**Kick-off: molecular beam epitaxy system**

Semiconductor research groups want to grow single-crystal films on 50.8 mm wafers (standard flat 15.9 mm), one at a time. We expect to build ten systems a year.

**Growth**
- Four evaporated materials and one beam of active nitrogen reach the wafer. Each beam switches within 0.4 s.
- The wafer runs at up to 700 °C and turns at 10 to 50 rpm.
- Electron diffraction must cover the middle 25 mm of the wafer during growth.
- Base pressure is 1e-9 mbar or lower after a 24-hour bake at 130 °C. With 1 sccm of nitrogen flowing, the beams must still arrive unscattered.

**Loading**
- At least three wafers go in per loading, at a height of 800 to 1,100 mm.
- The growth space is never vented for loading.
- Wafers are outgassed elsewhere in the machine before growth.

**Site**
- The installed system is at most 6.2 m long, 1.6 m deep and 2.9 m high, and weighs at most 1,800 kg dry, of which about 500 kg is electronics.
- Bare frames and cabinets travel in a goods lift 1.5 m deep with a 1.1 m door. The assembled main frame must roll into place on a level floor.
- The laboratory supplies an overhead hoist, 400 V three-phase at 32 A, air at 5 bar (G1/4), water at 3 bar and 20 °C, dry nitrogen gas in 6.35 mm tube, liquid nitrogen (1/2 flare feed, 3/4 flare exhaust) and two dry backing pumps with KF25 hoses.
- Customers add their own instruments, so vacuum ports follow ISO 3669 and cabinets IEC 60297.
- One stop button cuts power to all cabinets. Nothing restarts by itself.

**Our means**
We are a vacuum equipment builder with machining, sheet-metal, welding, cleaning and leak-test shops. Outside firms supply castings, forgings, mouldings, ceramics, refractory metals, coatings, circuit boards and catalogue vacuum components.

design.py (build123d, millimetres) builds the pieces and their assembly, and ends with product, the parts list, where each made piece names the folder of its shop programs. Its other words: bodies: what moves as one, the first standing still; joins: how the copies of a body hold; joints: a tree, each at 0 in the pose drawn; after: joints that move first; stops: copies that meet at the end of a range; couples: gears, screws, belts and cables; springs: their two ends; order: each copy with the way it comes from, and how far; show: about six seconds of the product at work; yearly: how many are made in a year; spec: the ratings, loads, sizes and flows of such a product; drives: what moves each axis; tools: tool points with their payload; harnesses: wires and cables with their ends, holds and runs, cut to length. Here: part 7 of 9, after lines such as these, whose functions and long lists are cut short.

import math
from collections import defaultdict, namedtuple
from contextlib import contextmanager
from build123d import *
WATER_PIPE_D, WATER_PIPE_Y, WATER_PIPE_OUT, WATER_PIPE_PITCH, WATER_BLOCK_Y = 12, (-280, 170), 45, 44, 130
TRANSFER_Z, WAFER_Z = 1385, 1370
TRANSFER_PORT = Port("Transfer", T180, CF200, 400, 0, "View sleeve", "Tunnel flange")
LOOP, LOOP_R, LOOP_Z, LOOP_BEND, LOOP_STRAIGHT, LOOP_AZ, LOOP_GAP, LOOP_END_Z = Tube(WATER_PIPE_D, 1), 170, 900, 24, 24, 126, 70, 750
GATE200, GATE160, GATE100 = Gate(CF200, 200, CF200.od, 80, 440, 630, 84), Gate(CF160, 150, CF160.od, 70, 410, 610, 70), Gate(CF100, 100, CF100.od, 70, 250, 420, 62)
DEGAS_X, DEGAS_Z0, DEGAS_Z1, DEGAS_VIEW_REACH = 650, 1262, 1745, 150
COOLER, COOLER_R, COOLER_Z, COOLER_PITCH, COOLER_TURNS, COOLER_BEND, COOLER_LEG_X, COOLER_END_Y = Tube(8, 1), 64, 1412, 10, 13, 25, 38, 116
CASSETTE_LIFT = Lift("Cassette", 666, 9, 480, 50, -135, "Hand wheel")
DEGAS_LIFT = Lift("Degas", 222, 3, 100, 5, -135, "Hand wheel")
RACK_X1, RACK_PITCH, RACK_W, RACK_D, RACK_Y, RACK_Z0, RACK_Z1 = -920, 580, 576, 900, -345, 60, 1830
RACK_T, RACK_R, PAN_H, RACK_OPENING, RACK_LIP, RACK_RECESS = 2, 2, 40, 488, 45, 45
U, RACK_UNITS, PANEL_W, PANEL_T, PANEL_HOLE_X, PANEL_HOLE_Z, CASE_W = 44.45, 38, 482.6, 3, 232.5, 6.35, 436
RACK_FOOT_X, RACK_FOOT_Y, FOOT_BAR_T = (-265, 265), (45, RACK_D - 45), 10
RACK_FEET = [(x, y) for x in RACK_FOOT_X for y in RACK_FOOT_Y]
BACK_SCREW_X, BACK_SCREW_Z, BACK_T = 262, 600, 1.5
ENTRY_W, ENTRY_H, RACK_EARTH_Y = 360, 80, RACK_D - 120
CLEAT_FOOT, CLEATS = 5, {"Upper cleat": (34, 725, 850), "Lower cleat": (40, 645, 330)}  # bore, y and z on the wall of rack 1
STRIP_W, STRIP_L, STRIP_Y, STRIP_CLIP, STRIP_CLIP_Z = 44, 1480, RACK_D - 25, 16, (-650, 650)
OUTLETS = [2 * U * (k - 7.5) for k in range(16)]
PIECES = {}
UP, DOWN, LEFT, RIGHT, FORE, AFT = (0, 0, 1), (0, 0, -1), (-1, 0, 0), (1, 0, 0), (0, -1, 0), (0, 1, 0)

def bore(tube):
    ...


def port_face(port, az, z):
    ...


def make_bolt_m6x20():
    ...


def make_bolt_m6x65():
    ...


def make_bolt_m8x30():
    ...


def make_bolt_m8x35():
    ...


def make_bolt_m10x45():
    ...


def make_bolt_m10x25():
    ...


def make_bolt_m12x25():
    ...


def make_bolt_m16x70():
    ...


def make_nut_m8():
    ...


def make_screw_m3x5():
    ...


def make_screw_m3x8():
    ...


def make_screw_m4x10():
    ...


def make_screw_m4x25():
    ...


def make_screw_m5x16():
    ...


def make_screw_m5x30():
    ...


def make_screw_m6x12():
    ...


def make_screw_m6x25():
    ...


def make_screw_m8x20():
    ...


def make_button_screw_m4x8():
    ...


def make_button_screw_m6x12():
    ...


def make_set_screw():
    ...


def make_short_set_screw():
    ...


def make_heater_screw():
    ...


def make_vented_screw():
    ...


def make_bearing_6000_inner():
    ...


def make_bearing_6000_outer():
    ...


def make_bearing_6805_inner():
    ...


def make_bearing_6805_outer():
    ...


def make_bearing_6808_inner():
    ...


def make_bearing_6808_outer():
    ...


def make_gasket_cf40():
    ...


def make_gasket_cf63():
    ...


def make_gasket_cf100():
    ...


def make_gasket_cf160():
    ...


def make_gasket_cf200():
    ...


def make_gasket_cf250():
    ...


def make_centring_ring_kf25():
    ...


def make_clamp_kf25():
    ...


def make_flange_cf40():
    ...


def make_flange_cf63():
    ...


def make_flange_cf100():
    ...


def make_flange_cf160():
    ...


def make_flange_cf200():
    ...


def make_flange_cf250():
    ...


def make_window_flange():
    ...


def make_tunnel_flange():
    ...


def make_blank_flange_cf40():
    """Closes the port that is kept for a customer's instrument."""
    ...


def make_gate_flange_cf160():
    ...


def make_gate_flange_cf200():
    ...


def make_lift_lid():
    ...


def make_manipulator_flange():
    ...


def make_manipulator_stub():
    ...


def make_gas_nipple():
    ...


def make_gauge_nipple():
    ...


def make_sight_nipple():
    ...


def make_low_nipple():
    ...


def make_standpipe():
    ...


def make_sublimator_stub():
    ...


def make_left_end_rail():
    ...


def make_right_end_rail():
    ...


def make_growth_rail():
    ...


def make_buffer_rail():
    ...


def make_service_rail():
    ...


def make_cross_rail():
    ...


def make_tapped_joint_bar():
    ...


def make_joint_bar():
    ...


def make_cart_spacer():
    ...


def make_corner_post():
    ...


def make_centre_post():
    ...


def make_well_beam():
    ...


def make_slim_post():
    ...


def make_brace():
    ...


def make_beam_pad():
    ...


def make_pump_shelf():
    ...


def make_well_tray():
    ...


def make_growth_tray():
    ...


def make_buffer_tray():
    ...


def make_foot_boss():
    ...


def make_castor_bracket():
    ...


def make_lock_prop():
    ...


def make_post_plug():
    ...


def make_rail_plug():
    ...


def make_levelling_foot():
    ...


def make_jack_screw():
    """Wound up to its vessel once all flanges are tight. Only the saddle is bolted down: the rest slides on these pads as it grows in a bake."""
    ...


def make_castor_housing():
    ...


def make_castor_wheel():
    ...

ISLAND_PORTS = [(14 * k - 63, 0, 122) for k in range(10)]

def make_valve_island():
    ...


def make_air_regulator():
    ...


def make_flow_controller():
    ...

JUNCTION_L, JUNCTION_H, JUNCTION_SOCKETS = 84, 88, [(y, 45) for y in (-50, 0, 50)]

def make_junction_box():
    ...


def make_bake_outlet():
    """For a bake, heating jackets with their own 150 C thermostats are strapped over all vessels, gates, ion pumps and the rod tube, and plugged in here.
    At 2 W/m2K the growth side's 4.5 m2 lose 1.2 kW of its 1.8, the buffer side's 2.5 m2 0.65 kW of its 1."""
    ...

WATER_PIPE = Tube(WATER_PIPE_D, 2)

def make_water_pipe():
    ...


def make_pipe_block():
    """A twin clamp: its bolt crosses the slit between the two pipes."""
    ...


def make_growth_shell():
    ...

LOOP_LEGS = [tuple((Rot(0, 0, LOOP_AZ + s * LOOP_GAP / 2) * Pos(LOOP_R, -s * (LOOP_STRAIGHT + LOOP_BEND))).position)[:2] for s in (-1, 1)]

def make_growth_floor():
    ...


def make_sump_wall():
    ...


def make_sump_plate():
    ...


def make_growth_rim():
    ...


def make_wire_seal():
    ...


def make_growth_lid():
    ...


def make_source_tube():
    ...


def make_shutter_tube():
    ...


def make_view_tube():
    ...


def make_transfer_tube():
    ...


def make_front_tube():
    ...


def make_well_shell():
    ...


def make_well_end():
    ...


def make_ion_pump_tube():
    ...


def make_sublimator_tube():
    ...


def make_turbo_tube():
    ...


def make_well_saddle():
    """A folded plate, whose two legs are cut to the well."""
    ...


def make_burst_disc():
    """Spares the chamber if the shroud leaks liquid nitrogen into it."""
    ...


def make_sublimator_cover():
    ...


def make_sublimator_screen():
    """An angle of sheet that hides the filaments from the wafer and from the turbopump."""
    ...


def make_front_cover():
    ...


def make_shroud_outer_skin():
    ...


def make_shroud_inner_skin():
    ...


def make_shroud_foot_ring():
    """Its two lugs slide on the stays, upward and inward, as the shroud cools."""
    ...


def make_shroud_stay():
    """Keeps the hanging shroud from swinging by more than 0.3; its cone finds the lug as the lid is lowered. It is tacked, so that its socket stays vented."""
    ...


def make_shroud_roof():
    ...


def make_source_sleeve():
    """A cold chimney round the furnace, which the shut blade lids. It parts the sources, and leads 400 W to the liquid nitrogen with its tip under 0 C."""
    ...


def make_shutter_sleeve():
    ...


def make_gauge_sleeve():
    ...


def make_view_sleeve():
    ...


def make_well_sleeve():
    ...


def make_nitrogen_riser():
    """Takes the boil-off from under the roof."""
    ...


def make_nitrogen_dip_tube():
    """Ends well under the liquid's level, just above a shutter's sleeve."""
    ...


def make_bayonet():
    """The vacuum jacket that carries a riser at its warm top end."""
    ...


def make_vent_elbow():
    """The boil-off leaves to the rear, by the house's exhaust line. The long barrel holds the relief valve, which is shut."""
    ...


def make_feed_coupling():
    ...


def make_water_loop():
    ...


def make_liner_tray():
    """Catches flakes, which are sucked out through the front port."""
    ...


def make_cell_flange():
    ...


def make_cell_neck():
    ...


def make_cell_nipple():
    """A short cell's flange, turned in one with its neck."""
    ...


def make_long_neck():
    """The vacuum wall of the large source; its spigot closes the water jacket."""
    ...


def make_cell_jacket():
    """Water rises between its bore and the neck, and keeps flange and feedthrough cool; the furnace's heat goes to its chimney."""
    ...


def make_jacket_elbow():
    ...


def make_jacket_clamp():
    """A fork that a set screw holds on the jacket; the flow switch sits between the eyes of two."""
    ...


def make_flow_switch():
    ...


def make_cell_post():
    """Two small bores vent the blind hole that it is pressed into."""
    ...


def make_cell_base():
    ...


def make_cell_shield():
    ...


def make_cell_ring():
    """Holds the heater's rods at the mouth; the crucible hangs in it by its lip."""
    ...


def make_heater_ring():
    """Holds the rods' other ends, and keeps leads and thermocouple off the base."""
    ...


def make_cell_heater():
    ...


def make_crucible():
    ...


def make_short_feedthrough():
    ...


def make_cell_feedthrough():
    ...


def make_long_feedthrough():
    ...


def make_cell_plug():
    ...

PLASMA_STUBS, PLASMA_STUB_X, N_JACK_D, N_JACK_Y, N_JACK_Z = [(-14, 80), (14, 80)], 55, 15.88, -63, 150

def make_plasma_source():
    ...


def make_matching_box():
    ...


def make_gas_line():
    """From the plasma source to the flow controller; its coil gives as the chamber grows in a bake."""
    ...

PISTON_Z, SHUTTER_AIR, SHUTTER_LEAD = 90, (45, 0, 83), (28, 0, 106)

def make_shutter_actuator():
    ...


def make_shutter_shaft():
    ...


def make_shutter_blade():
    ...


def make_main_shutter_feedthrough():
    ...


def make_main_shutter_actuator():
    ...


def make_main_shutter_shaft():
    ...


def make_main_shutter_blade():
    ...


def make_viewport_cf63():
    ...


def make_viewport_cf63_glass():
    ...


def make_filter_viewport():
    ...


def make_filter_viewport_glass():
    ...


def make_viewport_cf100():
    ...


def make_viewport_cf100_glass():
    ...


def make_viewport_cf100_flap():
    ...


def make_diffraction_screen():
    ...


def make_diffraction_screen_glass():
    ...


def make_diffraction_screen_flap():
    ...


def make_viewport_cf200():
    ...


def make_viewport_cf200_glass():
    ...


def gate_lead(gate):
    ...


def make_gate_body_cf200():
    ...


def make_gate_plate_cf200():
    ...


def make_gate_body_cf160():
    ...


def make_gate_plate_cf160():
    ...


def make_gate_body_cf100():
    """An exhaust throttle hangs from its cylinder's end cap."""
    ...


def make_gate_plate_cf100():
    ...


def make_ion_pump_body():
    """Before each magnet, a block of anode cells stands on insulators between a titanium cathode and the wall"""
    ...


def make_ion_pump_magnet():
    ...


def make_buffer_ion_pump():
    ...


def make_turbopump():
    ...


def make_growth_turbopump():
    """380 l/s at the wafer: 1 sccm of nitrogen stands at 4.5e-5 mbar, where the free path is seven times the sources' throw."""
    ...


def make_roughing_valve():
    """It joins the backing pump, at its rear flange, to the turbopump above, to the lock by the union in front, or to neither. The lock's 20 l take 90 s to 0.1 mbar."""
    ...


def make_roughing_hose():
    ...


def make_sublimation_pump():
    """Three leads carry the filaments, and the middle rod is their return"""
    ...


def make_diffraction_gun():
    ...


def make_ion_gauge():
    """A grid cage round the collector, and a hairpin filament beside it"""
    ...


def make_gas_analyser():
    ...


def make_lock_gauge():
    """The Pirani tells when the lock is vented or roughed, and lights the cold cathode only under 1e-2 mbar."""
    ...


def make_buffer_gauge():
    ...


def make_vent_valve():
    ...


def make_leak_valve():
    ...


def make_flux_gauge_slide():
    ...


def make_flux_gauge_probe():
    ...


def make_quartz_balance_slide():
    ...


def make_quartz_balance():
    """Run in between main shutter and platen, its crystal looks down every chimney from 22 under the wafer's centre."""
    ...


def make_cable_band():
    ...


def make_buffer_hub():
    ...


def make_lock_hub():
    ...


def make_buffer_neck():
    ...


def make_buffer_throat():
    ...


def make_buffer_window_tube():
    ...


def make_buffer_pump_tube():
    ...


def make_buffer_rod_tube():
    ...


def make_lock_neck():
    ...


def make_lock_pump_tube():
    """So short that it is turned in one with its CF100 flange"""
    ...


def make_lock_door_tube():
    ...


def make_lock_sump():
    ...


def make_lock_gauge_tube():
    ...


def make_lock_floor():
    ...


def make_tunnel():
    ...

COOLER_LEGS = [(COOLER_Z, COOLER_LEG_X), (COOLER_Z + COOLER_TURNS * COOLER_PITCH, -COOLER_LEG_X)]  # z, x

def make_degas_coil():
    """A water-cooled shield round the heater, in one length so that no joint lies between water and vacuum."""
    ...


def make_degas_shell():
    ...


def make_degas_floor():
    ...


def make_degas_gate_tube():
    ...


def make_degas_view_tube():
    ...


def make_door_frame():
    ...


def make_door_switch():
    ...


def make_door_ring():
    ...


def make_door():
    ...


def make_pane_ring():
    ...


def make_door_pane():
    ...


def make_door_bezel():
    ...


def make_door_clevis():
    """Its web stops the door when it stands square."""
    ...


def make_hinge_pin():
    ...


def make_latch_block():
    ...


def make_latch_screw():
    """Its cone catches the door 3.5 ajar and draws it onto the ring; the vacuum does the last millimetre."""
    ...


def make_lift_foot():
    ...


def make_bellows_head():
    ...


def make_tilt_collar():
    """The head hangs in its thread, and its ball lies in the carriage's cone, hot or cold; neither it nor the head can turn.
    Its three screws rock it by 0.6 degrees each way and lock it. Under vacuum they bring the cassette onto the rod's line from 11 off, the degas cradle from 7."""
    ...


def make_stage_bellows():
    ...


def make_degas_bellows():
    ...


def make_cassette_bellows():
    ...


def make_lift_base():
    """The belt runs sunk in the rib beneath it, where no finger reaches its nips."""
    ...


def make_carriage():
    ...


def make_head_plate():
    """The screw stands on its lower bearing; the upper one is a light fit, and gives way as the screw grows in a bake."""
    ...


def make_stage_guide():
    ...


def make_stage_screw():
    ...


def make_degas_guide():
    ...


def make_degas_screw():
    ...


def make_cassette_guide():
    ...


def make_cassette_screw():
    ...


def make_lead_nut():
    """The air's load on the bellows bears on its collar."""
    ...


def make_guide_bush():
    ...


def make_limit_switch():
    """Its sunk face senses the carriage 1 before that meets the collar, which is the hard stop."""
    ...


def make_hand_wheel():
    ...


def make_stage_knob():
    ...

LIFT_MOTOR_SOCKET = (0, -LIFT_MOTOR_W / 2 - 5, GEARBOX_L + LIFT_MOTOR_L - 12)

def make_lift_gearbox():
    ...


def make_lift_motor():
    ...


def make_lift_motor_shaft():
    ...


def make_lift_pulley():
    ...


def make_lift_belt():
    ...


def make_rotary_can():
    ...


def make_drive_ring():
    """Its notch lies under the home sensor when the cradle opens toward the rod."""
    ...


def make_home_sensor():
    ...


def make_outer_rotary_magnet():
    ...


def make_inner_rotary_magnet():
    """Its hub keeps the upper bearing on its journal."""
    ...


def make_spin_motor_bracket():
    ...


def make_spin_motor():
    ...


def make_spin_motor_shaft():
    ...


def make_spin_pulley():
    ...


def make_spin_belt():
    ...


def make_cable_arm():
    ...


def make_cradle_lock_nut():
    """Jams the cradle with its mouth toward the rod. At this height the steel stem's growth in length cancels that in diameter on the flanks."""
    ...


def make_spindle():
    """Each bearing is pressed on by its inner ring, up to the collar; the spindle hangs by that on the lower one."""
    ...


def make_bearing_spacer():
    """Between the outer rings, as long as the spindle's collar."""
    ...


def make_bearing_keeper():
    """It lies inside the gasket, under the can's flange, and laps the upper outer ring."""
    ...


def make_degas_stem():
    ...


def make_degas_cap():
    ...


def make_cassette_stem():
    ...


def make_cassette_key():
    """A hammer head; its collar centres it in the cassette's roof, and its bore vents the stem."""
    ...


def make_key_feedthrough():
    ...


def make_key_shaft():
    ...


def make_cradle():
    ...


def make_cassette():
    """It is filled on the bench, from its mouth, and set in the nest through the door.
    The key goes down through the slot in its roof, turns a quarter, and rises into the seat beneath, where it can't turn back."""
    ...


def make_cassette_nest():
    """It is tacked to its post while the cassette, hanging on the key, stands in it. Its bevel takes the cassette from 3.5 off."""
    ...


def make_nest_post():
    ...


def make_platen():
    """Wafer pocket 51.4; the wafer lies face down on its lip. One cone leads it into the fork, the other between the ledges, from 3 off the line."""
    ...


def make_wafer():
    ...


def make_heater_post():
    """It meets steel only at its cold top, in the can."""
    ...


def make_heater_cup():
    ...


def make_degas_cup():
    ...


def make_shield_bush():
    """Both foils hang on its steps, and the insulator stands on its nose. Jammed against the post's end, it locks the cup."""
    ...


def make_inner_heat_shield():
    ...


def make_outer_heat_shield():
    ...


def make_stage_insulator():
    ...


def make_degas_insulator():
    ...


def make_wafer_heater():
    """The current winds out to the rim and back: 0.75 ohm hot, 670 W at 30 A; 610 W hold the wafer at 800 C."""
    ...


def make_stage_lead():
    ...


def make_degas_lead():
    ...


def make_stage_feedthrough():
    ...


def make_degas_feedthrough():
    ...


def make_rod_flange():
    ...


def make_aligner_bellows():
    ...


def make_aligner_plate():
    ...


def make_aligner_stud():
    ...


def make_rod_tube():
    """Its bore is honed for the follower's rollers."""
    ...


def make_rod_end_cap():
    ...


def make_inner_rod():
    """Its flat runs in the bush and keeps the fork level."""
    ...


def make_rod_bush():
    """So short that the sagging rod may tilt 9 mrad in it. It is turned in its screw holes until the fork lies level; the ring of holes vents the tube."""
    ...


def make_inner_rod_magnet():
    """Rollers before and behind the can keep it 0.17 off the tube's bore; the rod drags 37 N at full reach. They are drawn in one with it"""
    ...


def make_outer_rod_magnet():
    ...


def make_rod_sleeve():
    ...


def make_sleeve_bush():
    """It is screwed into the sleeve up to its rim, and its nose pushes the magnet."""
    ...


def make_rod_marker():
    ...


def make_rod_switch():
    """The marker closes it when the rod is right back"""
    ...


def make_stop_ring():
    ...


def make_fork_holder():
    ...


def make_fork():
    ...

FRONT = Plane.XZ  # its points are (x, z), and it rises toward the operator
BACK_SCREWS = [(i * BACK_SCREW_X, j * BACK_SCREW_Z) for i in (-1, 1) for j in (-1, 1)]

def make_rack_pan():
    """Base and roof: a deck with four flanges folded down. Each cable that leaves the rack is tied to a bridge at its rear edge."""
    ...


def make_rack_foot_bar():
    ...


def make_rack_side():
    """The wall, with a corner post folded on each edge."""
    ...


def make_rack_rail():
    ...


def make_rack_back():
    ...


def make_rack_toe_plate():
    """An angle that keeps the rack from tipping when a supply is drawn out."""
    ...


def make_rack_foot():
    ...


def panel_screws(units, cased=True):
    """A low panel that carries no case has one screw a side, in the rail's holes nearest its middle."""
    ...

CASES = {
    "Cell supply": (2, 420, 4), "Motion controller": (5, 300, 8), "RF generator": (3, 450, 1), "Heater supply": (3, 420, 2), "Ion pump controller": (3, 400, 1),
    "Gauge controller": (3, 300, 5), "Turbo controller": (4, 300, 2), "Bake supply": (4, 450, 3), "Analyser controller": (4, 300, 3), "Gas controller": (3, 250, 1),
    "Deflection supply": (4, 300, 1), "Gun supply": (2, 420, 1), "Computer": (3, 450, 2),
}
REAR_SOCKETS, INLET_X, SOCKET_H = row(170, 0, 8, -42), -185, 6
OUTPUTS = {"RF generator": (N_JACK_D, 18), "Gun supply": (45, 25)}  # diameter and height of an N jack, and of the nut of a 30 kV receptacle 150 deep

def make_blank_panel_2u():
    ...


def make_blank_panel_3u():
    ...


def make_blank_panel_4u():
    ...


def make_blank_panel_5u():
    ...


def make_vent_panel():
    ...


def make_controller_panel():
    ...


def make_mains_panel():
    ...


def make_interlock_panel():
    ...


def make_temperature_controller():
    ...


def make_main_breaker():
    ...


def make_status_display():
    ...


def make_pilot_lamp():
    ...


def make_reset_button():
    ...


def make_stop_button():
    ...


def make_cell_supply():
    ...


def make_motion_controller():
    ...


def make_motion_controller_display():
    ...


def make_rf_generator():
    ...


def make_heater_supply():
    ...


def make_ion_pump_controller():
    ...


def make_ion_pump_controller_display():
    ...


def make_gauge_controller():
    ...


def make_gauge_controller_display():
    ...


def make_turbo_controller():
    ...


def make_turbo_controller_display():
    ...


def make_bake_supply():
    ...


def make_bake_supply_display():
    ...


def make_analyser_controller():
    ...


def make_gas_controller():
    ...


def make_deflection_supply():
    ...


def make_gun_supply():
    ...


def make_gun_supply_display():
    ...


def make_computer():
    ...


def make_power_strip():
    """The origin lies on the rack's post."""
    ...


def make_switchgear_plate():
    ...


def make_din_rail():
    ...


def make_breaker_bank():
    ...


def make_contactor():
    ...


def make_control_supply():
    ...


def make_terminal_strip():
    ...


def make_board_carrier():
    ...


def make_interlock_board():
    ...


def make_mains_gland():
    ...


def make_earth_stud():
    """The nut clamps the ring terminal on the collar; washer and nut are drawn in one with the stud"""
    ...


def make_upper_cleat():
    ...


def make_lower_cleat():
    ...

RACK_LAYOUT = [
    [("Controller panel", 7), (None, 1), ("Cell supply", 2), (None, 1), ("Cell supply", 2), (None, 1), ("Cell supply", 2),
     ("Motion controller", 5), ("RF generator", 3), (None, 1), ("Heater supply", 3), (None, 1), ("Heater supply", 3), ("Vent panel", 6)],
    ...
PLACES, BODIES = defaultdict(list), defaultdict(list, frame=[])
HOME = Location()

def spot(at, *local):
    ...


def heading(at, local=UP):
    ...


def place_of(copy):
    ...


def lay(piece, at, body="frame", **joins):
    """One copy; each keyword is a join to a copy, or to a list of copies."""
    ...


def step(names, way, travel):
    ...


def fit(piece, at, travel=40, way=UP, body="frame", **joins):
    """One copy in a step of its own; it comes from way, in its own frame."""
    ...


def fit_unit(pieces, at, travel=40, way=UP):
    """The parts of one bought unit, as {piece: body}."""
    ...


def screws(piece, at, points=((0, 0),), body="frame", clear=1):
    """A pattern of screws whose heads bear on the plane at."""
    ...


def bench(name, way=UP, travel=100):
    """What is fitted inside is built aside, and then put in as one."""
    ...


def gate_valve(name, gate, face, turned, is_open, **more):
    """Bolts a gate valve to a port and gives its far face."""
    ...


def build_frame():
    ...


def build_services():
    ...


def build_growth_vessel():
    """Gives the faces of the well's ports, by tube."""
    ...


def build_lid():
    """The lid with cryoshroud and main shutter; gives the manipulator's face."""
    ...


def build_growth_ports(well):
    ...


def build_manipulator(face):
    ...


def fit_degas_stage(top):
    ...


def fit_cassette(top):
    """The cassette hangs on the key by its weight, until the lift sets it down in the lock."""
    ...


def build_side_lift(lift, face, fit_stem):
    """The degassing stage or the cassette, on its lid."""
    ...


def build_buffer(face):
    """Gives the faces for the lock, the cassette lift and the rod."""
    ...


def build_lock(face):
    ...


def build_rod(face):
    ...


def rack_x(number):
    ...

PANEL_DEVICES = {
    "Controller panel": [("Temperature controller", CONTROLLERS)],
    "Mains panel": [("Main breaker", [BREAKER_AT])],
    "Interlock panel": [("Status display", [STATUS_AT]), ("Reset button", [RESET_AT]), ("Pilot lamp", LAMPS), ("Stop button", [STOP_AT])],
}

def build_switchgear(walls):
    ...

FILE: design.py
def build_rack(number, units):
    at = Pos(rack_x(number), RACK_Y)
    middle, sides = at * Pos(0, 0, (RACK_Z0 + RACK_Z1) / 2), (HOME, Rot(0, 180, 0))
    with bench(f"rack {number}", AFT, 900):
        base = fit("Rack pan", at * Pos(0, 0, RACK_Z0))
        step([lay("Rack foot bar", at * Pos(0, y, RACK_Z0 + PAN_H - RACK_T), weld=base) for y in RACK_FOOT_Y], DOWN, 50)
        if number == 2:
            fit("Rack toe plate", at * Pos(0, 0, 15), way=FORE, weld=base)
        walls = [fit("Rack side", middle * side, 60, RIGHT, weld=base) for side in sides]
        for side, wall in zip(sides, walls):
            fit("Rack rail", middle * side * Pos(0, RACK_RECESS), way=LEFT, weld=wall)
        if number == 1:
            for name, (d, y, z) in CLEATS.items():
                fit(name, at * Pos(RACK_W / 2 - RACK_T - CLEAT_FOOT - d / 2, y, z), way=LEFT, weld=walls[0])
        if number == 2:
            build_switchgear(walls)
        else:
            fit("Earth stud", at * Pos(0, RACK_EARTH_Y, RACK_Z0 + PAN_H), weld=base)
        fit("Rack pan", at * Pos(0, 0, RACK_Z1 - PAN_H), weld=walls)
        fit("Power strip", middle * Pos(-RACK_OPENING / 2 - RACK_T, STRIP_Y) * Rot(0, 0, 90), way=FORE, snap=walls[1])
        step([lay("Rack foot", at * Pos(*p)) for p in RACK_FEET], DOWN, 60)
        level = RACK_UNITS / 2
        for piece, high in units:
            place, level = middle * Pos(0, RACK_RECESS, (level - high / 2) * U), level - high
            if piece:
                names = fit_unit({name: "frame" for name in (piece, piece + " display") if name in PIECES}, place, 520, FORE)
                screws("Button screw M6x12", place * FRONT.offset(PANEL_T).location, panel_screws(high, piece in CASES))
                for device, places in PANEL_DEVICES.get(piece, ()):
                    step([lay(device, place * Pos(x, 0, z), snap=names[0]) for x, z in places], FORE, 120)


def close_rack(number):
    """The backs go on when the racks are wired."""
    back = Pos(rack_x(number), RACK_Y + RACK_D, (RACK_Z0 + RACK_Z1) / 2)
    fit("Rack back", back, way=AFT)
    screws("Button screw M4x8", back * Pos(0, BACK_T) * Rot(-90, 0, 0), BACK_SCREWS)


def build_machine():
    build_frame()
    well = build_growth_vessel()
    tunnel_face = gate_valve("transfer gate", GATE200, port_face(TRANSFER_PORT, 0, TRANSFER_Z), 90, False)
    build_manipulator(build_lid())
    build_growth_ports(well)
    lock_face, lid_face, rod_face = build_buffer(tunnel_face)
    build_lock(lock_face)
    build_side_lift(DEGAS_LIFT, Pos(DEGAS_X, 0, DEGAS_Z1), fit_degas_stage)
    build_side_lift(CASSETTE_LIFT, lid_face, fit_cassette)
    build_rod(rod_face)
    build_services()
    for number in (1, 2, 3):
        build_rack(number, RACK_LAYOUT[number - 1])
    for number in (1, 2, 3):
        close_rack(number)


def copies(piece, shape):
    return [place * shape for place in PLACES[piece]]


build_machine()

if __name__ == "__main__":
    assembly = Compound(children=[
        *copies("Bolt M6x20", make_bolt_m6x20()),  # Bolt M6x20
        *copies("Bolt M6x65", make_bolt_m6x65()),  # Bolt M6x65
        *copies("Bolt M8x30", make_bolt_m8x30()),  # Bolt M8x30
        *copies("Bolt M8x35", make_bolt_m8x35()),  # Bolt M8x35
        *copies("Bolt M10x45", make_bolt_m10x45()),  # Bolt M10x45
        *copies("Bolt M10x25", make_bolt_m10x25()),  # Bolt M10x25
        *copies("Bolt M12x25", make_bolt_m12x25()),  # Bolt M12x25
        *copies("Bolt M16x70", make_bolt_m16x70()),  # Bolt M16x70
        *copies("Nut M8", make_nut_m8()),  # Nut M8
        *copies("Screw M3x5", make_screw_m3x5()),  # Screw M3x5
        *copies("Screw M3x8", make_screw_m3x8()),  # Screw M3x8
        *copies("Screw M4x10", make_screw_m4x10()),  # Screw M4x10
        *copies("Screw M4x25", make_screw_m4x25()),  # Screw M4x25
        *copies("Screw M5x16", make_screw_m5x16()),  # Screw M5x16
        *copies("Screw M5x30", make_screw_m5x30()),  # Screw M5x30
        *copies("Screw M6x12", make_screw_m6x12()),  # Screw M6x12
        *copies("Screw M6x25", make_screw_m6x25()),  # Screw M6x25
        *copies("Screw M8x20", make_screw_m8x20()),  # Screw M8x20
        *copies("Button screw M4x8", make_button_screw_m4x8()),  # Button screw M4x8
        *copies("Button screw M6x12", make_button_screw_m6x12()),  # Button screw M6x12
        *copies("Set screw", make_set_screw()),  # Set screw
        *copies("Short set screw", make_short_set_screw()),  # Short set screw
        *copies("Heater screw", make_heater_screw()),  # Heater screw
        *copies("Vented screw", make_vented_screw()),  # Vented screw
        *copies("Bearing 6000 inner", make_bearing_6000_inner()),  # Bearing 6000 inner
        *copies("Bearing 6000 outer", make_bearing_6000_outer()),  # Bearing 6000 outer
        *copies("Bearing 6805 inner", make_bearing_6805_inner()),  # Bearing 6805 inner
        *copies("Bearing 6805 outer", make_bearing_6805_outer()),  # Bearing 6805 outer
        *copies("Bearing 6808 inner", make_bearing_6808_inner()),  # Bearing 6808 inner
        *copies("Bearing 6808 outer", make_bearing_6808_outer()),  # Bearing 6808 outer
        *copies("Gasket CF40", make_gasket_cf40()),  # Gasket CF40
        *copies("Gasket CF63", make_gasket_cf63()),  # Gasket CF63
        *copies("Gasket CF100", make_gasket_cf100()),  # Gasket CF100
        *copies("Gasket CF160", make_gasket_cf160()),  # Gasket CF160
        *copies("Gasket CF200", make_gasket_cf200()),  # Gasket CF200
        *copies("Gasket CF250", make_gasket_cf250()),  # Gasket CF250
        *copies("Centring ring KF25", make_centring_ring_kf25()),  # Centring ring KF25
        *copies("Clamp KF25", make_clamp_kf25()),  # Clamp KF25
        *copies("Flange CF40", make_flange_cf40()),  # Flange CF40
        *copies("Flange CF63", make_flange_cf63()),  # Flange CF63
        *copies("Flange CF100", make_flange_cf100()),  # Flange CF100
        *copies("Flange CF160", make_flange_cf160()),  # Flange CF160
        *copies("Flange CF200", make_flange_cf200()),  # Flange CF200
        *copies("Flange CF250", make_flange_cf250()),  # Flange CF250
        *copies("Window flange", make_window_flange()),  # Window flange
        *copies("Tunnel flange", make_tunnel_flange()),  # Tunnel flange
        *copies("Blank flange CF40", make_blank_flange_cf40()),  # Blank flange CF40
        *copies("Gate flange CF160", make_gate_flange_cf160()),  # Gate flange CF160
        *copies("Gate flange CF200", make_gate_flange_cf200()),  # Gate flange CF200
        *copies("Lift lid", make_lift_lid()),  # Lift lid
        *copies("Manipulator flange", make_manipulator_flange()),  # Manipulator flange
        *copies("Manipulator stub", make_manipulator_stub()),  # Manipulator stub
        *copies("Gas nipple", make_gas_nipple()),  # Gas nipple
        *copies("Gauge nipple", make_gauge_nipple()),  # Gauge nipple
        *copies("Sight nipple", make_sight_nipple()),  # Sight nipple
        *copies("Low nipple", make_low_nipple()),  # Low nipple
        *copies("Standpipe", make_standpipe()),  # Standpipe
        *copies("Sublimator stub", make_sublimator_stub()),  # Sublimator stub
        *copies("Left end rail", make_left_end_rail()),  # Left end rail
        *copies("Right end rail", make_right_end_rail()),  # Right end rail
        *copies("Growth rail", make_growth_rail()),  # Growth rail
        *copies("Buffer rail", make_buffer_rail()),  # Buffer rail
        *copies("Service rail", make_service_rail()),  # Service rail
        *copies("Cross rail", make_cross_rail()),  # Cross rail
        *copies("Tapped joint bar", make_tapped_joint_bar()),  # Tapped joint bar
        *copies("Joint bar", make_joint_bar()),  # Joint bar
        *copies("Cart spacer", make_cart_spacer()),  # Cart spacer
        *copies("Corner post", make_corner_post()),  # Corner post
        *copies("Centre post", make_centre_post()),  # Centre post
        *copies("Well beam", make_well_beam()),  # Well beam
        *copies("Slim post", make_slim_post()),  # Slim post
        *copies("Brace", make_brace()),  # Brace
        *copies("Beam pad", make_beam_pad()),  # Beam pad
        *copies("Pump shelf", make_pump_shelf()),  # Pump shelf
        *copies("Well tray", make_well_tray()),  # Well tray
        *copies("Growth tray", make_growth_tray()),  # Growth tray
        *copies("Buffer tray", make_buffer_tray()),  # Buffer tray
        *copies("Foot boss", make_foot_boss()),  # Foot boss
        *copies("Castor bracket", make_castor_bracket()),  # Castor bracket
        *copies("Lock prop", make_lock_prop()),  # Lock prop
        *copies("Post plug", make_post_plug()),  # Post plug
        *copies("Rail plug", make_rail_plug()),  # Rail plug
        *copies("Levelling foot", make_levelling_foot()),  # Levelling foot
        *copies("Jack screw", make_jack_screw()),  # Jack screw
        *copies("Castor housing", make_castor_housing()),  # Castor housing
        *copies("Castor wheel", make_castor_wheel()),  # Castor wheel
        *copies("Valve island", make_valve_island()),  # Valve island
        *copies("Air regulator", make_air_regulator()),  # Air regulator
        *copies("Flow controller", make_flow_controller()),  # Flow controller
        *copies("Junction box", make_junction_box()),  # Junction box
        *copies("Bake outlet", make_bake_outlet()),  # Bake outlet
        *copies("Water pipe", make_water_pipe()),  # Water pipe
        *copies("Pipe block", make_pipe_block()),  # Pipe block
        *copies("Growth shell", make_growth_shell()),  # Growth shell
        *copies("Growth floor", make_growth_floor()),  # Growth floor
        *copies("Sump wall", make_sump_wall()),  # Sump wall
        *copies("Sump plate", make_sump_plate()),  # Sump plate
        *copies("Growth rim", make_growth_rim()),  # Growth rim
        *copies("Wire seal", make_wire_seal()),  # Wire seal
        *copies("Growth lid", make_growth_lid()),  # Growth lid
        *copies("Source tube", make_source_tube()),  # Source tube
        *copies("Shutter tube", make_shutter_tube()),  # Shutter tube
        *copies("View tube", make_view_tube()),  # View tube
        *copies("Transfer tube", make_transfer_tube()),  # Transfer tube
        *copies("Front tube", make_front_tube()),  # Front tube
        *copies("Well shell", make_well_shell()),  # Well shell
        *copies("Well end", make_well_end()),  # Well end
        *copies("Ion pump tube", make_ion_pump_tube()),  # Ion pump tube
        *copies("Sublimator tube", make_sublimator_tube()),  # Sublimator tube
        *copies("Turbo tube", make_turbo_tube()),  # Turbo tube
        *copies("Well saddle", make_well_saddle()),  # Well saddle
        *copies("Burst disc", make_burst_disc()),  # Burst disc
        *copies("Sublimator cover", make_sublimator_cover()),  # Sublimator cover
        *copies("Sublimator screen", make_sublimator_screen()),  # Sublimator screen
        *copies("Front cover", make_front_cover()),  # Front cover
        *copies("Shroud outer skin", make_shroud_outer_skin()),  # Shroud outer skin
        *copies("Shroud inner skin", make_shroud_inner_skin()),  # Shroud inner skin
        *copies("Shroud foot ring", make_shroud_foot_ring()),  # Shroud foot ring
        *copies("Shroud stay", make_shroud_stay()),  # Shroud stay
        *copies("Shroud roof", make_shroud_roof()),  # Shroud roof
        *copies("Source sleeve", make_source_sleeve()),  # Source sleeve
        *copies("Shutter sleeve", make_shutter_sleeve()),  # Shutter sleeve
        *copies("Gauge sleeve", make_gauge_sleeve()),  # Gauge sleeve
        *copies("View sleeve", make_view_sleeve()),  # View sleeve
        *copies("Well sleeve", make_well_sleeve()),  # Well sleeve
        *copies("Nitrogen riser", make_nitrogen_riser()),  # Nitrogen riser
        *copies("Nitrogen dip tube", make_nitrogen_dip_tube()),  # Nitrogen dip tube
        *copies("Bayonet", make_bayonet()),  # Bayonet
        *copies("Vent elbow", make_vent_elbow()),  # Vent elbow
        *copies("Feed coupling", make_feed_coupling()),  # Feed coupling
        *copies("Water loop", make_water_loop()),  # Water loop
        *copies("Liner tray", make_liner_tray()),  # Liner tray
        *copies("Cell flange", make_cell_flange()),  # Cell flange
        *copies("Cell neck", make_cell_neck()),  # Cell neck
        *copies("Cell nipple", make_cell_nipple()),  # Cell nipple
        *copies("Long neck", make_long_neck()),  # Long neck
        *copies("Cell jacket", make_cell_jacket()),  # Cell jacket
        *copies("Jacket elbow", make_jacket_elbow()),  # Jacket elbow
        *copies("Jacket clamp", make_jacket_clamp()),  # Jacket clamp
        *copies("Flow switch", make_flow_switch()),  # Flow switch
        *copies("Cell post", make_cell_post()),  # Cell post
        *copies("Cell base", make_cell_base()),  # Cell base
        *copies("Cell shield", make_cell_shield()),  # Cell shield
        *copies("Cell ring", make_cell_ring()),  # Cell ring
        *copies("Heater ring", make_heater_ring()),  # Heater ring
        *copies("Cell heater", make_cell_heater()),  # Cell heater
        *copies("Crucible", make_crucible()),  # Crucible
        *copies("Short feedthrough", make_short_feedthrough()),  # Short feedthrough
        *copies("Cell feedthrough", make_cell_feedthrough()),  # Cell feedthrough
        *copies("Long feedthrough", make_long_feedthrough()),  # Long feedthrough
        *copies("Cell plug", make_cell_plug()),  # Cell plug
        *copies("Plasma source", make_plasma_source()),  # Plasma source
        *copies("Matching box", make_matching_box()),  # Matching box
        *copies("Gas line", make_gas_line()),  # Gas line
        *copies("Shutter actuator", make_shutter_actuator()),  # Shutter actuator
        *copies("Shutter shaft", make_shutter_shaft()),  # Shutter shaft
        *copies("Shutter blade", make_shutter_blade()),  # Shutter blade
        *copies("Main shutter feedthrough", make_main_shutter_feedthrough()),  # Main shutter feedthrough
        *copies("Main shutter actuator", make_main_shutter_actuator()),  # Main shutter actuator
        *copies("Main shutter shaft", make_main_shutter_shaft()),  # Main shutter shaft
        *copies("Main shutter blade", make_main_shutter_blade()),  # Main shutter blade
        *copies("Viewport CF63", make_viewport_cf63()),  # Viewport CF63
        *copies("Viewport CF63 glass", make_viewport_cf63_glass()),  # Viewport CF63 glass
        *copies("Filter viewport", make_filter_viewport()),  # Filter viewport
        *copies("Filter viewport glass", make_filter_viewport_glass()),  # Filter viewport glass
        *copies("Viewport CF100", make_viewport_cf100()),  # Viewport CF100
        *copies("Viewport CF100 glass", make_viewport_cf100_glass()),  # Viewport CF100 glass
        *copies("Viewport CF100 flap", make_viewport_cf100_flap()),  # Viewport CF100 flap
        *copies("Diffraction screen", make_diffraction_screen()),  # Diffraction screen
        *copies("Diffraction screen glass", make_diffraction_screen_glass()),  # Diffraction screen glass
        *copies("Diffraction screen flap", make_diffraction_screen_flap()),  # Diffraction screen flap
        *copies("Viewport CF200", make_viewport_cf200()),  # Viewport CF200
        *copies("Viewport CF200 glass", make_viewport_cf200_glass()),  # Viewport CF200 glass
        *copies("Gate body CF200", make_gate_body_cf200()),  # Gate body CF200
        *copies("Gate plate CF200", make_gate_plate_cf200()),  # Gate plate CF200
        *copies("Gate body CF160", make_gate_body_cf160()),  # Gate body CF160
        *copies("Gate plate CF160", make_gate_plate_cf160()),  # Gate plate CF160
        *copies("Gate body CF100", make_gate_body_cf100()),  # Gate body CF100
        *copies("Gate plate CF100", make_gate_plate_cf100()),  # Gate plate CF100
        *copies("Ion pump body", make_ion_pump_body()),  # Ion pump body
        *copies("Ion pump magnet", make_ion_pump_magnet()),  # Ion pump magnet
        *copies("Buffer ion pump", make_buffer_ion_pump()),  # Buffer ion pump
        *copies("Turbopump", make_turbopump()),  # Turbopump
        *copies("Growth turbopump", make_growth_turbopump()),  # Growth turbopump
        *copies("Roughing valve", make_roughing_valve()),  # Roughing valve
        *copies("Roughing hose", make_roughing_hose()),  # Roughing hose
        *copies("Sublimation pump", make_sublimation_pump()),  # Sublimation pump
        *copies("Diffraction gun", make_diffraction_gun()),  # Diffraction gun
        *copies("Ion gauge", make_ion_gauge()),  # Ion gauge
        *copies("Gas analyser", make_gas_analyser()),  # Gas analyser
        *copies("Lock gauge", make_lock_gauge()),  # Lock gauge
        *copies("Buffer gauge", make_buffer_gauge()),  # Buffer gauge
        *copies("Vent valve", make_vent_valve()),  # Vent valve
        *copies("Leak valve", make_leak_valve()),  # Leak valve
        *copies("Flux gauge slide", make_flux_gauge_slide()),  # Flux gauge slide
        *copies("Flux gauge probe", make_flux_gauge_probe()),  # Flux gauge probe
        *copies("Quartz balance slide", make_quartz_balance_slide()),  # Quartz balance slide
        *copies("Quartz balance", make_quartz_balance()),  # Quartz balance
        *copies("Cable band", make_cable_band()),  # Cable band
        *copies("Buffer hub", make_buffer_hub()),  # Buffer hub
        *copies("Lock hub", make_lock_hub()),  # Lock hub
        *copies("Buffer neck", make_buffer_neck()),  # Buffer neck
        *copies("Buffer throat", make_buffer_throat()),  # Buffer throat
        *copies("Buffer window tube", make_buffer_window_tube()),  # Buffer window tube
        *copies("Buffer pump tube", make_buffer_pump_tube()),  # Buffer pump tube
        *copies("Buffer rod tube", make_buffer_rod_tube()),  # Buffer rod tube
        *copies("Lock neck", make_lock_neck()),  # Lock neck
        *copies("Lock pump tube", make_lock_pump_tube()),  # Lock pump tube
        *copies("Lock door tube", make_lock_door_tube()),  # Lock door tube
        *copies("Lock sump", make_lock_sump()),  # Lock sump
        *copies("Lock gauge tube", make_lock_gauge_tube()),  # Lock gauge tube
        *copies("Lock floor", make_lock_floor()),  # Lock floor
        *copies("Tunnel", make_tunnel()),  # Tunnel
        *copies("Degas coil", make_degas_coil()),  # Degas coil
        *copies("Degas shell", make_degas_shell()),  # Degas shell
        *copies("Degas floor", make_degas_floor()),  # Degas floor
        *copies("Degas gate tube", make_degas_gate_tube()),  # Degas gate tube
        *copies("Degas view tube", make_degas_view_tube()),  # Degas view tube
        *copies("Door frame", make_door_frame()),  # Door frame
        *copies("Door switch", make_door_switch()),  # Door switch
        *copies("Door ring", make_door_ring()),  # Door ring
        *copies("Door", make_door()),  # Door
        *copies("Pane ring", make_pane_ring()),  # Pane ring
        *copies("Door pane", make_door_pane()),  # Door pane
        *copies("Door bezel", make_door_bezel()),  # Door bezel
        *copies("Door clevis", make_door_clevis()),  # Door clevis
        *copies("Hinge pin", make_hinge_pin()),  # Hinge pin
        *copies("Latch block", make_latch_block()),  # Latch block
        *copies("Latch screw", make_latch_screw()),  # Latch screw
        *copies("Lift foot", make_lift_foot()),  # Lift foot
        *copies("Bellows head", make_bellows_head()),  # Bellows head
        *copies("Tilt collar", make_tilt_collar()),  # Tilt collar
        *copies("Stage bellows", make_stage_bellows()),  # Stage bellows
        *copies("Degas bellows", make_degas_bellows()),  # Degas bellows
        *copies("Cassette bellows", make_cassette_bellows()),  # Cassette bellows
        *copies("Lift base", make_lift_base()),  # Lift base
        *copies("Carriage", make_carriage()),  # Carriage
        *copies("Head plate", make_head_plate()),  # Head plate
        *copies("Stage guide", make_stage_guide()),  # Stage guide
        *copies("Stage screw", make_stage_screw()),  # Stage screw
        *copies("Degas guide", make_degas_guide()),  # Degas guide
        *copies("Degas screw", make_degas_screw()),  # Degas screw
        *copies("Cassette guide", make_cassette_guide()),  # Cassette guide
        *copies("Cassette screw", make_cassette_screw()),  # Cassette screw
        *copies("Lead nut", make_lead_nut()),  # Lead nut
        *copies("Guide bush", make_guide_bush()),  # Guide bush
        *copies("Limit switch", make_limit_switch()),  # Limit switch
        *copies("Hand wheel", make_hand_wheel()),  # Hand wheel
        *copies("Stage knob", make_stage_knob()),  # Stage knob
        *copies("Lift gearbox", make_lift_gearbox()),  # Lift gearbox
        *copies("Lift motor", make_lift_motor()),  # Lift motor
        *copies("Lift motor shaft", make_lift_motor_shaft()),  # Lift motor shaft
        *copies("Lift pulley", make_lift_pulley()),  # Lift pulley
        *copies("Lift belt", make_lift_belt()),  # Lift belt
        *copies("Rotary can", make_rotary_can()),  # Rotary can
        *copies("Drive ring", make_drive_ring()),  # Drive ring
        *copies("Home sensor", make_home_sensor()),  # Home sensor
        *copies("Outer rotary magnet", make_outer_rotary_magnet()),  # Outer rotary magnet
        *copies("Inner rotary magnet", make_inner_rotary_magnet()),  # Inner rotary magnet
        *copies("Spin motor bracket", make_spin_motor_bracket()),  # Spin motor bracket
        *copies("Spin motor", make_spin_motor()),  # Spin motor
        *copies("Spin motor shaft", make_spin_motor_shaft()),  # Spin motor shaft
        *copies("Spin pulley", make_spin_pulley()),  # Spin pulley
        *copies("Spin belt", make_spin_belt()),  # Spin belt
        *copies("Cable arm", make_cable_arm()),  # Cable arm
        *copies("Cradle lock nut", make_cradle_lock_nut()),  # Cradle lock nut
        *copies("Spindle", make_spindle()),  # Spindle
        *copies("Bearing spacer", make_bearing_spacer()),  # Bearing spacer
        *copies("Bearing keeper", make_bearing_keeper()),  # Bearing keeper
        *copies("Degas stem", make_degas_stem()),  # Degas stem
        *copies("Cassette stem", make_cassette_stem()),  # Cassette stem
        *copies("Cassette key", make_cassette_key()),  # Cassette key
        *copies("Key feedthrough", make_key_feedthrough()),  # Key feedthrough
        *copies("Key shaft", make_key_shaft()),  # Key shaft
        *copies("Degas cap", make_degas_cap()),  # Degas cap
        *copies("Cradle", make_cradle()),  # Cradle
        *copies("Cassette", make_cassette()),  # Cassette
        *copies("Cassette nest", make_cassette_nest()),  # Cassette nest
        *copies("Nest post", make_nest_post()),  # Nest post
        *copies("Platen", make_platen()),  # Platen
        *copies("Wafer", make_wafer()),  # Wafer
        *copies("Heater post", make_heater_post()),  # Heater post
        *copies("Heater cup", make_heater_cup()),  # Heater cup
        *copies("Degas cup", make_degas_cup()),  # Degas cup
        *copies("Shield bush", make_shield_bush()),  # Shield bush
        *copies("Inner heat shield", make_inner_heat_shield()),  # Inner heat shield
        *copies("Outer heat shield", make_outer_heat_shield()),  # Outer heat shield
        *copies("Stage insulator", make_stage_insulator()),  # Stage insulator
        *copies("Degas insulator", make_degas_insulator()),  # Degas insulator
        *copies("Wafer heater", make_wafer_heater()),  # Wafer heater
        *copies("Stage lead", make_stage_lead()),  # Stage lead
        *copies("Degas lead", make_degas_lead()),  # Degas lead
        *copies("Stage feedthrough", make_stage_feedthrough()),  # Stage feedthrough
        *copies("Degas feedthrough", make_degas_feedthrough()),  # Degas feedthrough
        *copies("Rod flange", make_rod_flange()),  # Rod flange
        *copies("Aligner bellows", make_aligner_bellows()),  # Aligner bellows
        *copies("Aligner plate", make_aligner_plate()),  # Aligner plate
        *copies("Aligner stud", make_aligner_stud()),  # Aligner stud
        *copies("Rod tube", make_rod_tube()),  # Rod tube
        *copies("Rod end cap", make_rod_end_cap()),  # Rod end cap
        *copies("Inner rod", make_inner_rod()),  # Inner rod
        *copies("Rod bush", make_rod_bush()),  # Rod bush
        *copies("Inner rod magnet", make_inner_rod_magnet()),  # Inner rod magnet
        *copies("Outer rod magnet", make_outer_rod_magnet()),  # Outer rod magnet
        *copies("Rod sleeve", make_rod_sleeve()),  # Rod sleeve
        *copies("Sleeve bush", make_sleeve_bush()),  # Sleeve bush
        *copies("Rod marker", make_rod_marker()),  # Rod marker
        *copies("Rod switch", make_rod_switch()),  # Rod switch
        *copies("Stop ring", make_stop_ring()),  # Stop ring
        *copies("Fork holder", make_fork_holder()),  # Fork holder
        *copies("Fork", make_fork()),  # Fork
        *copies("Rack pan", make_rack_pan()),  # Rack pan
        *copies("Rack foot bar", make_rack_foot_bar()),  # Rack foot bar
        *copies("Rack side", make_rack_side()),  # Rack side
        *copies("Rack rail", make_rack_rail()),  # Rack rail
        *copies("Rack back", make_rack_back()),  # Rack back
        *copies("Rack toe plate", make_rack_toe_plate()),  # Rack toe plate
        *copies("Rack foot", make_rack_foot()),  # Rack foot
        *copies("Blank panel 2U", make_blank_panel_2u()),  # Blank panel 2U
        *copies("Blank panel 3U", make_blank_panel_3u()),  # Blank panel 3U
        *copies("Blank panel 4U", make_blank_panel_4u()),  # Blank panel 4U
        *copies("Blank panel 5U", make_blank_panel_5u()),  # Blank panel 5U
        *copies("Vent panel", make_vent_panel()),  # Vent panel
        *copies("Controller panel", make_controller_panel()),  # Controller panel
        *copies("Mains panel", make_mains_panel()),  # Mains panel
        *copies("Interlock panel", make_interlock_panel()),  # Interlock panel
        *copies("Temperature controller", make_temperature_controller()),  # Temperature controller
        *copies("Main breaker", make_main_breaker()),  # Main breaker
        *copies("Status display", make_status_display()),  # Status display
        *copies("Pilot lamp", make_pilot_lamp()),  # Pilot lamp
        *copies("Reset button", make_reset_button()),  # Reset button
        *copies("Stop button", make_stop_button()),  # Stop button
        *copies("Cell supply", make_cell_supply()),  # Cell supply
        *copies("Motion controller", make_motion_controller()),  # Motion controller
        *copies("Motion controller display", make_motion_controller_display()),  # Motion controller display
        *copies("RF generator", make_rf_generator()),  # RF generator
        *copies("Heater supply", make_heater_supply()),  # Heater supply
        *copies("Ion pump controller", make_ion_pump_controller()),  # Ion pump controller

        *copies("Ion pump controller display", make_ion_pump_controller_display()),  # Ion pump controller display
        *copies("Gauge controller", make_gauge_controller()),  # Gauge controller
        *copies("Gauge controller display", make_gauge_controller_display()),  # Gauge controller display
        *copies("Turbo controller", make_turbo_controller()),  # Turbo controller
        *copies("Turbo controller display", make_turbo_controller_display()),  # Turbo controller display
        *copies("Bake supply", make_bake_supply()),  # Bake supply
        *copies("Bake supply display", make_bake_supply_display()),  # Bake supply display
        *copies("Analyser controller", make_analyser_controller()),  # Analyser controller
        *copies("Gas controller", make_gas_controller()),  # Gas controller
        *copies("Deflection supply", make_deflection_supply()),  # Deflection supply
        *copies("Gun supply", make_gun_supply()),  # Gun supply
        *copies("Gun supply display", make_gun_supply_display()),  # Gun supply display
        *copies("Computer", make_computer()),  # Computer
        *copies("Power strip", make_power_strip()),  # Power strip
        *copies("Switchgear plate", make_switchgear_plate()),  # Switchgear plate
        *copies("DIN rail", make_din_rail()),  # DIN rail
        *copies("Breaker bank", make_breaker_bank()),  # Breaker bank
        *copies("Contactor", make_contactor()),  # Contactor
        *copies("Control supply", make_control_supply()),  # Control supply
        *copies("Terminal strip", make_terminal_strip()),  # Terminal strip
        *copies("Board carrier", make_board_carrier()),  # Board carrier
        *copies("Interlock board", make_interlock_board()),  # Interlock board
        *copies("Mains gland", make_mains_gland()),  # Mains gland
        *copies("Earth stud", make_earth_stud()),  # Earth stud
        *copies("Upper cleat", make_upper_cleat()),  # Upper cleat
        *copies("Lower cleat", make_lower_cleat()),  # Lower cleat
    ])


# ================================================================ lines
# Supplies. 400 V three-phase 32 A comes through the gland and the main breaker of rack 2 to the breaker bank.
#   400 V 3 x 16 A, three  breaker bank to each rack's power strip, a cord to each instrument; cell, heater, RF and gun supplies through the contactor,
#                          pump and motion controllers past it, so that the machine can be pumped down; the stop button trips the main breaker before them all
#   earth 6 mm2            terminal strip to a stud each on the switchgear plate, racks 1 and 3, the frame and the vessels
#   24 V 2.5 A             control supply to the interlock board, and on to the six temperature controllers; the board's inputs: stop and reset buttons,
#                          flow switch, door switch, rod switch, the chambers' set point and the lock's two, and the controllers' cut-out relays in series;
#                          its outputs: contactor coil, pilot lamps, status display, and the enables of the motion controller and both bake supplies
#   40 V 20 A, four        cell supplies to the cell plugs; thermocouples to the temperature controllers, set values from these to the supplies
#   30 V 30 A, two         heater supplies to the stage and degas feedthroughs; thermocouples and set values likewise
#   48 V 2.8 A, three      motion controller by the junction boxes to the lift motors; 24 V 1.7 A to the spin motor
#   24 V 2 A, two          motion controller to the valve islands, which take the limit switches, the home sensor, the vent and roughing valves
#                          and the open and shut switches of the six gates and five source shutters
#   48 V and 24 V 8 A      turbo controller by the junction boxes to the turbopumps
#   24 V 0.2 A             gas controller to the flow controller
#   12 V 3 A, 24 V         gauge and analyser controllers to the four gauges, the gas analyser and the quartz balance
#   7 kV 30 mA, two        ion pump controllers to the ion pumps
#   25 kV 0.1 mA           gun and deflection supplies to the diffraction gun
#   230 V 8 and 4.4 A      upper bake supply to the two zones of the bake outlet; 6 V 50 A from the lower one to the sublimation pump
#   13.56 MHz 600 W        RF generator to the matching box
#   air 5 bar              regulator to the buffer's island, and on to the growth chamber's
#   water 2 l/min          lower pipe, degas coil, loop, plasma source, cell jacket, flow switch, upper pipe
AIR = [{"kind": "blue PTFE hose 4x2.5", "d": 4}] * 2  # they stay under pressure on the baked gates and shutters
WATER = [{"kind": "grey PU hose 16x12", "d": 16}]
MOTOR_CABLE = [{"kind": "4x0.75 screened flex cable", "d": 7, "amps": 2.8}]
STAGE_CABLE = [{"kind": "4x0.75 PTFE screened flex cable", "d": 7, "amps": 2.8}]  # it lies on the baked lid
HEATER_CABLES = {20: ("grey 2x4 silicone flex cable", 10), 30: ("grey 2x10 PTFE flex cable", 12)}
PUMP_CABLE = [{"kind": "6x2.5 screened cable", "d": 14, "amps": 8}]


def socket(copy, by, mouth, out):
    return {"on": copy, "by": by, "at": spot(place_of(copy), *mouth), "out": heading(place_of(copy), out)}


def angled(end, way):
    """An elbow plug; its cable leaves along way, in the frame of the piece."""
    return end | {"exit": heading(place_of(end["on"]), way)}


def tie(copy, at, along):
    return {"tie": copy, "at": spot(place_of(copy), *at), "along": heading(place_of(copy), along)}


def tape(copy, at, along):
    """Polyimide tape bears the bake."""
    return {"by": "tape", "on": copy, "at": spot(place_of(copy), *at), "along": heading(place_of(copy), along)}


def pad(copy, at, along):
    """A self-adhesive hose saddle."""
    return tape(copy, at, along) | {"by": "glue"}


def air(copy, mouth, island, valve, out=RIGHT):
    """The two hoses from a cylinder to its valve."""
    return socket(copy, "fitting", mouth, out), socket(f"Valve island-{island}", "fitting", ISLAND_PORTS[valve], UP), AIR


def power(end, box, number, cable=MOTOR_CABLE):
    return end, socket(f"Junction box-{box}", "M23 6", (JUNCTION_L / 2, *JUNCTION_SOCKETS[number]), RIGHT) | {"keyed": f"insert code {number + 1}"}, cable


def lift_motor_plug(number):
    """The cable comes off for the bake."""
    return angled(socket(f"Lift motor-{number}", "M12 4", LIFT_MOTOR_SOCKET, FORE), DOWN)


def loom(name, lines, holds, *runs):
    """Each line has the ends "x", at its load, and "x feed"; where it shares another line's end."""
    ends, cables = {}, []
    for key, (load, feed, kinds) in lines.items():
        ends |= {label: end for label, end in ((key, load), (key + " feed", feed)) if not isinstance(end, str)}
        cables += [{**kind, "from": feed if isinstance(feed, str) else key + " feed", "to": load if isinstance(load, str) else key} for kind in kinds]
    return {"name": name, "ends": ends, "holds": holds, "runs": list(runs), "cables": cables}


def hose_tail(copy, tube, x, y, z, out):
    """A hose's compression union on a tube's end."""
    rim = Vector(x, y, z) + Vector(AFT if out[0] else RIGHT) * bore(tube) / 2
    return socket(copy, "fitting", rim, out) | {"pins": {"1": spot(place_of(copy), x, y, z)}}


def loop_leg(leg):
    return hose_tail("Water loop-1", LOOP, *LOOP_LEGS[leg], LOOP_END_Z, DOWN)


def coil_leg(leg):
    z, x = COOLER_LEGS[leg]
    return hose_tail("Degas coil-1", COOLER, x, COOLER_END_Y, z, AFT)


def plasma_stub(number):
    return hose_tail("Plasma source-1", LOOP, PLASMA_STUB_X, *PLASMA_STUBS[number], RIGHT)


def water_pipe(number):
    return hose_tail(f"Water pipe-{number}", WATER_PIPE, 0, 0, WATER_PIPE_Y[1], UP)


def flow(of, bar, inlet, outlet, clear):
    """inlet and outlet: a copy, and a point in its own frame."""
    return {"of": of, "bar": bar, "in": spot(place_of(inlet[0]), *inlet[1:]), "out": spot(place_of(outlet[0]), *outlet[1:]), "bore": clear}


def shutter_air(number, valve):
    return air(f"Shutter actuator-{number}", SHUTTER_AIR, 1, valve)


def shutter_switches(number, port):
    return socket(f"Shutter actuator-{number}", "lead", SHUTTER_LEAD, RIGHT), island_port(1, port), POSITION_CABLE


def gate_switches(gate, number, island, port):
    return socket(f"Gate body {gate.cf.name}-{number}", "lead", gate_lead(gate), RIGHT), island_port(island, port), POSITION_CABLE


def cable(kind, d, amps, *cores):
    """cores: net, pin at the feed, pin at the load, colour."""
    return [{"kind": kind, "d": d} | ({"cores": [[net, str(a), str(b), colour, amps] for net, a, b, colour in cores]} if cores else {"amps": amps})]


def rear(copy, number, by):
    return socket(copy, by, (REAR_SOCKETS[number][0], CASES[copy.rpartition("-")[0]][1] + SOCKET_H, 0), AFT) | {"keyed": f"insert code {number + 1}"}


def output(copy):
    """The plug is moulded on its cable."""
    piece = copy.rpartition("-")[0]
    return socket(copy, "mould", (REAR_SOCKETS[0][0], CASES[piece][1] + OUTPUTS[piece][1], 0), AFT)


def outlet(rack, number, by):
    return socket(f"Power strip-{rack}", by, (-STRIP_W / 2 - 2, -RACK_T - STRIP_W / 2, OUTLETS[number]), LEFT) | {"row": UP}
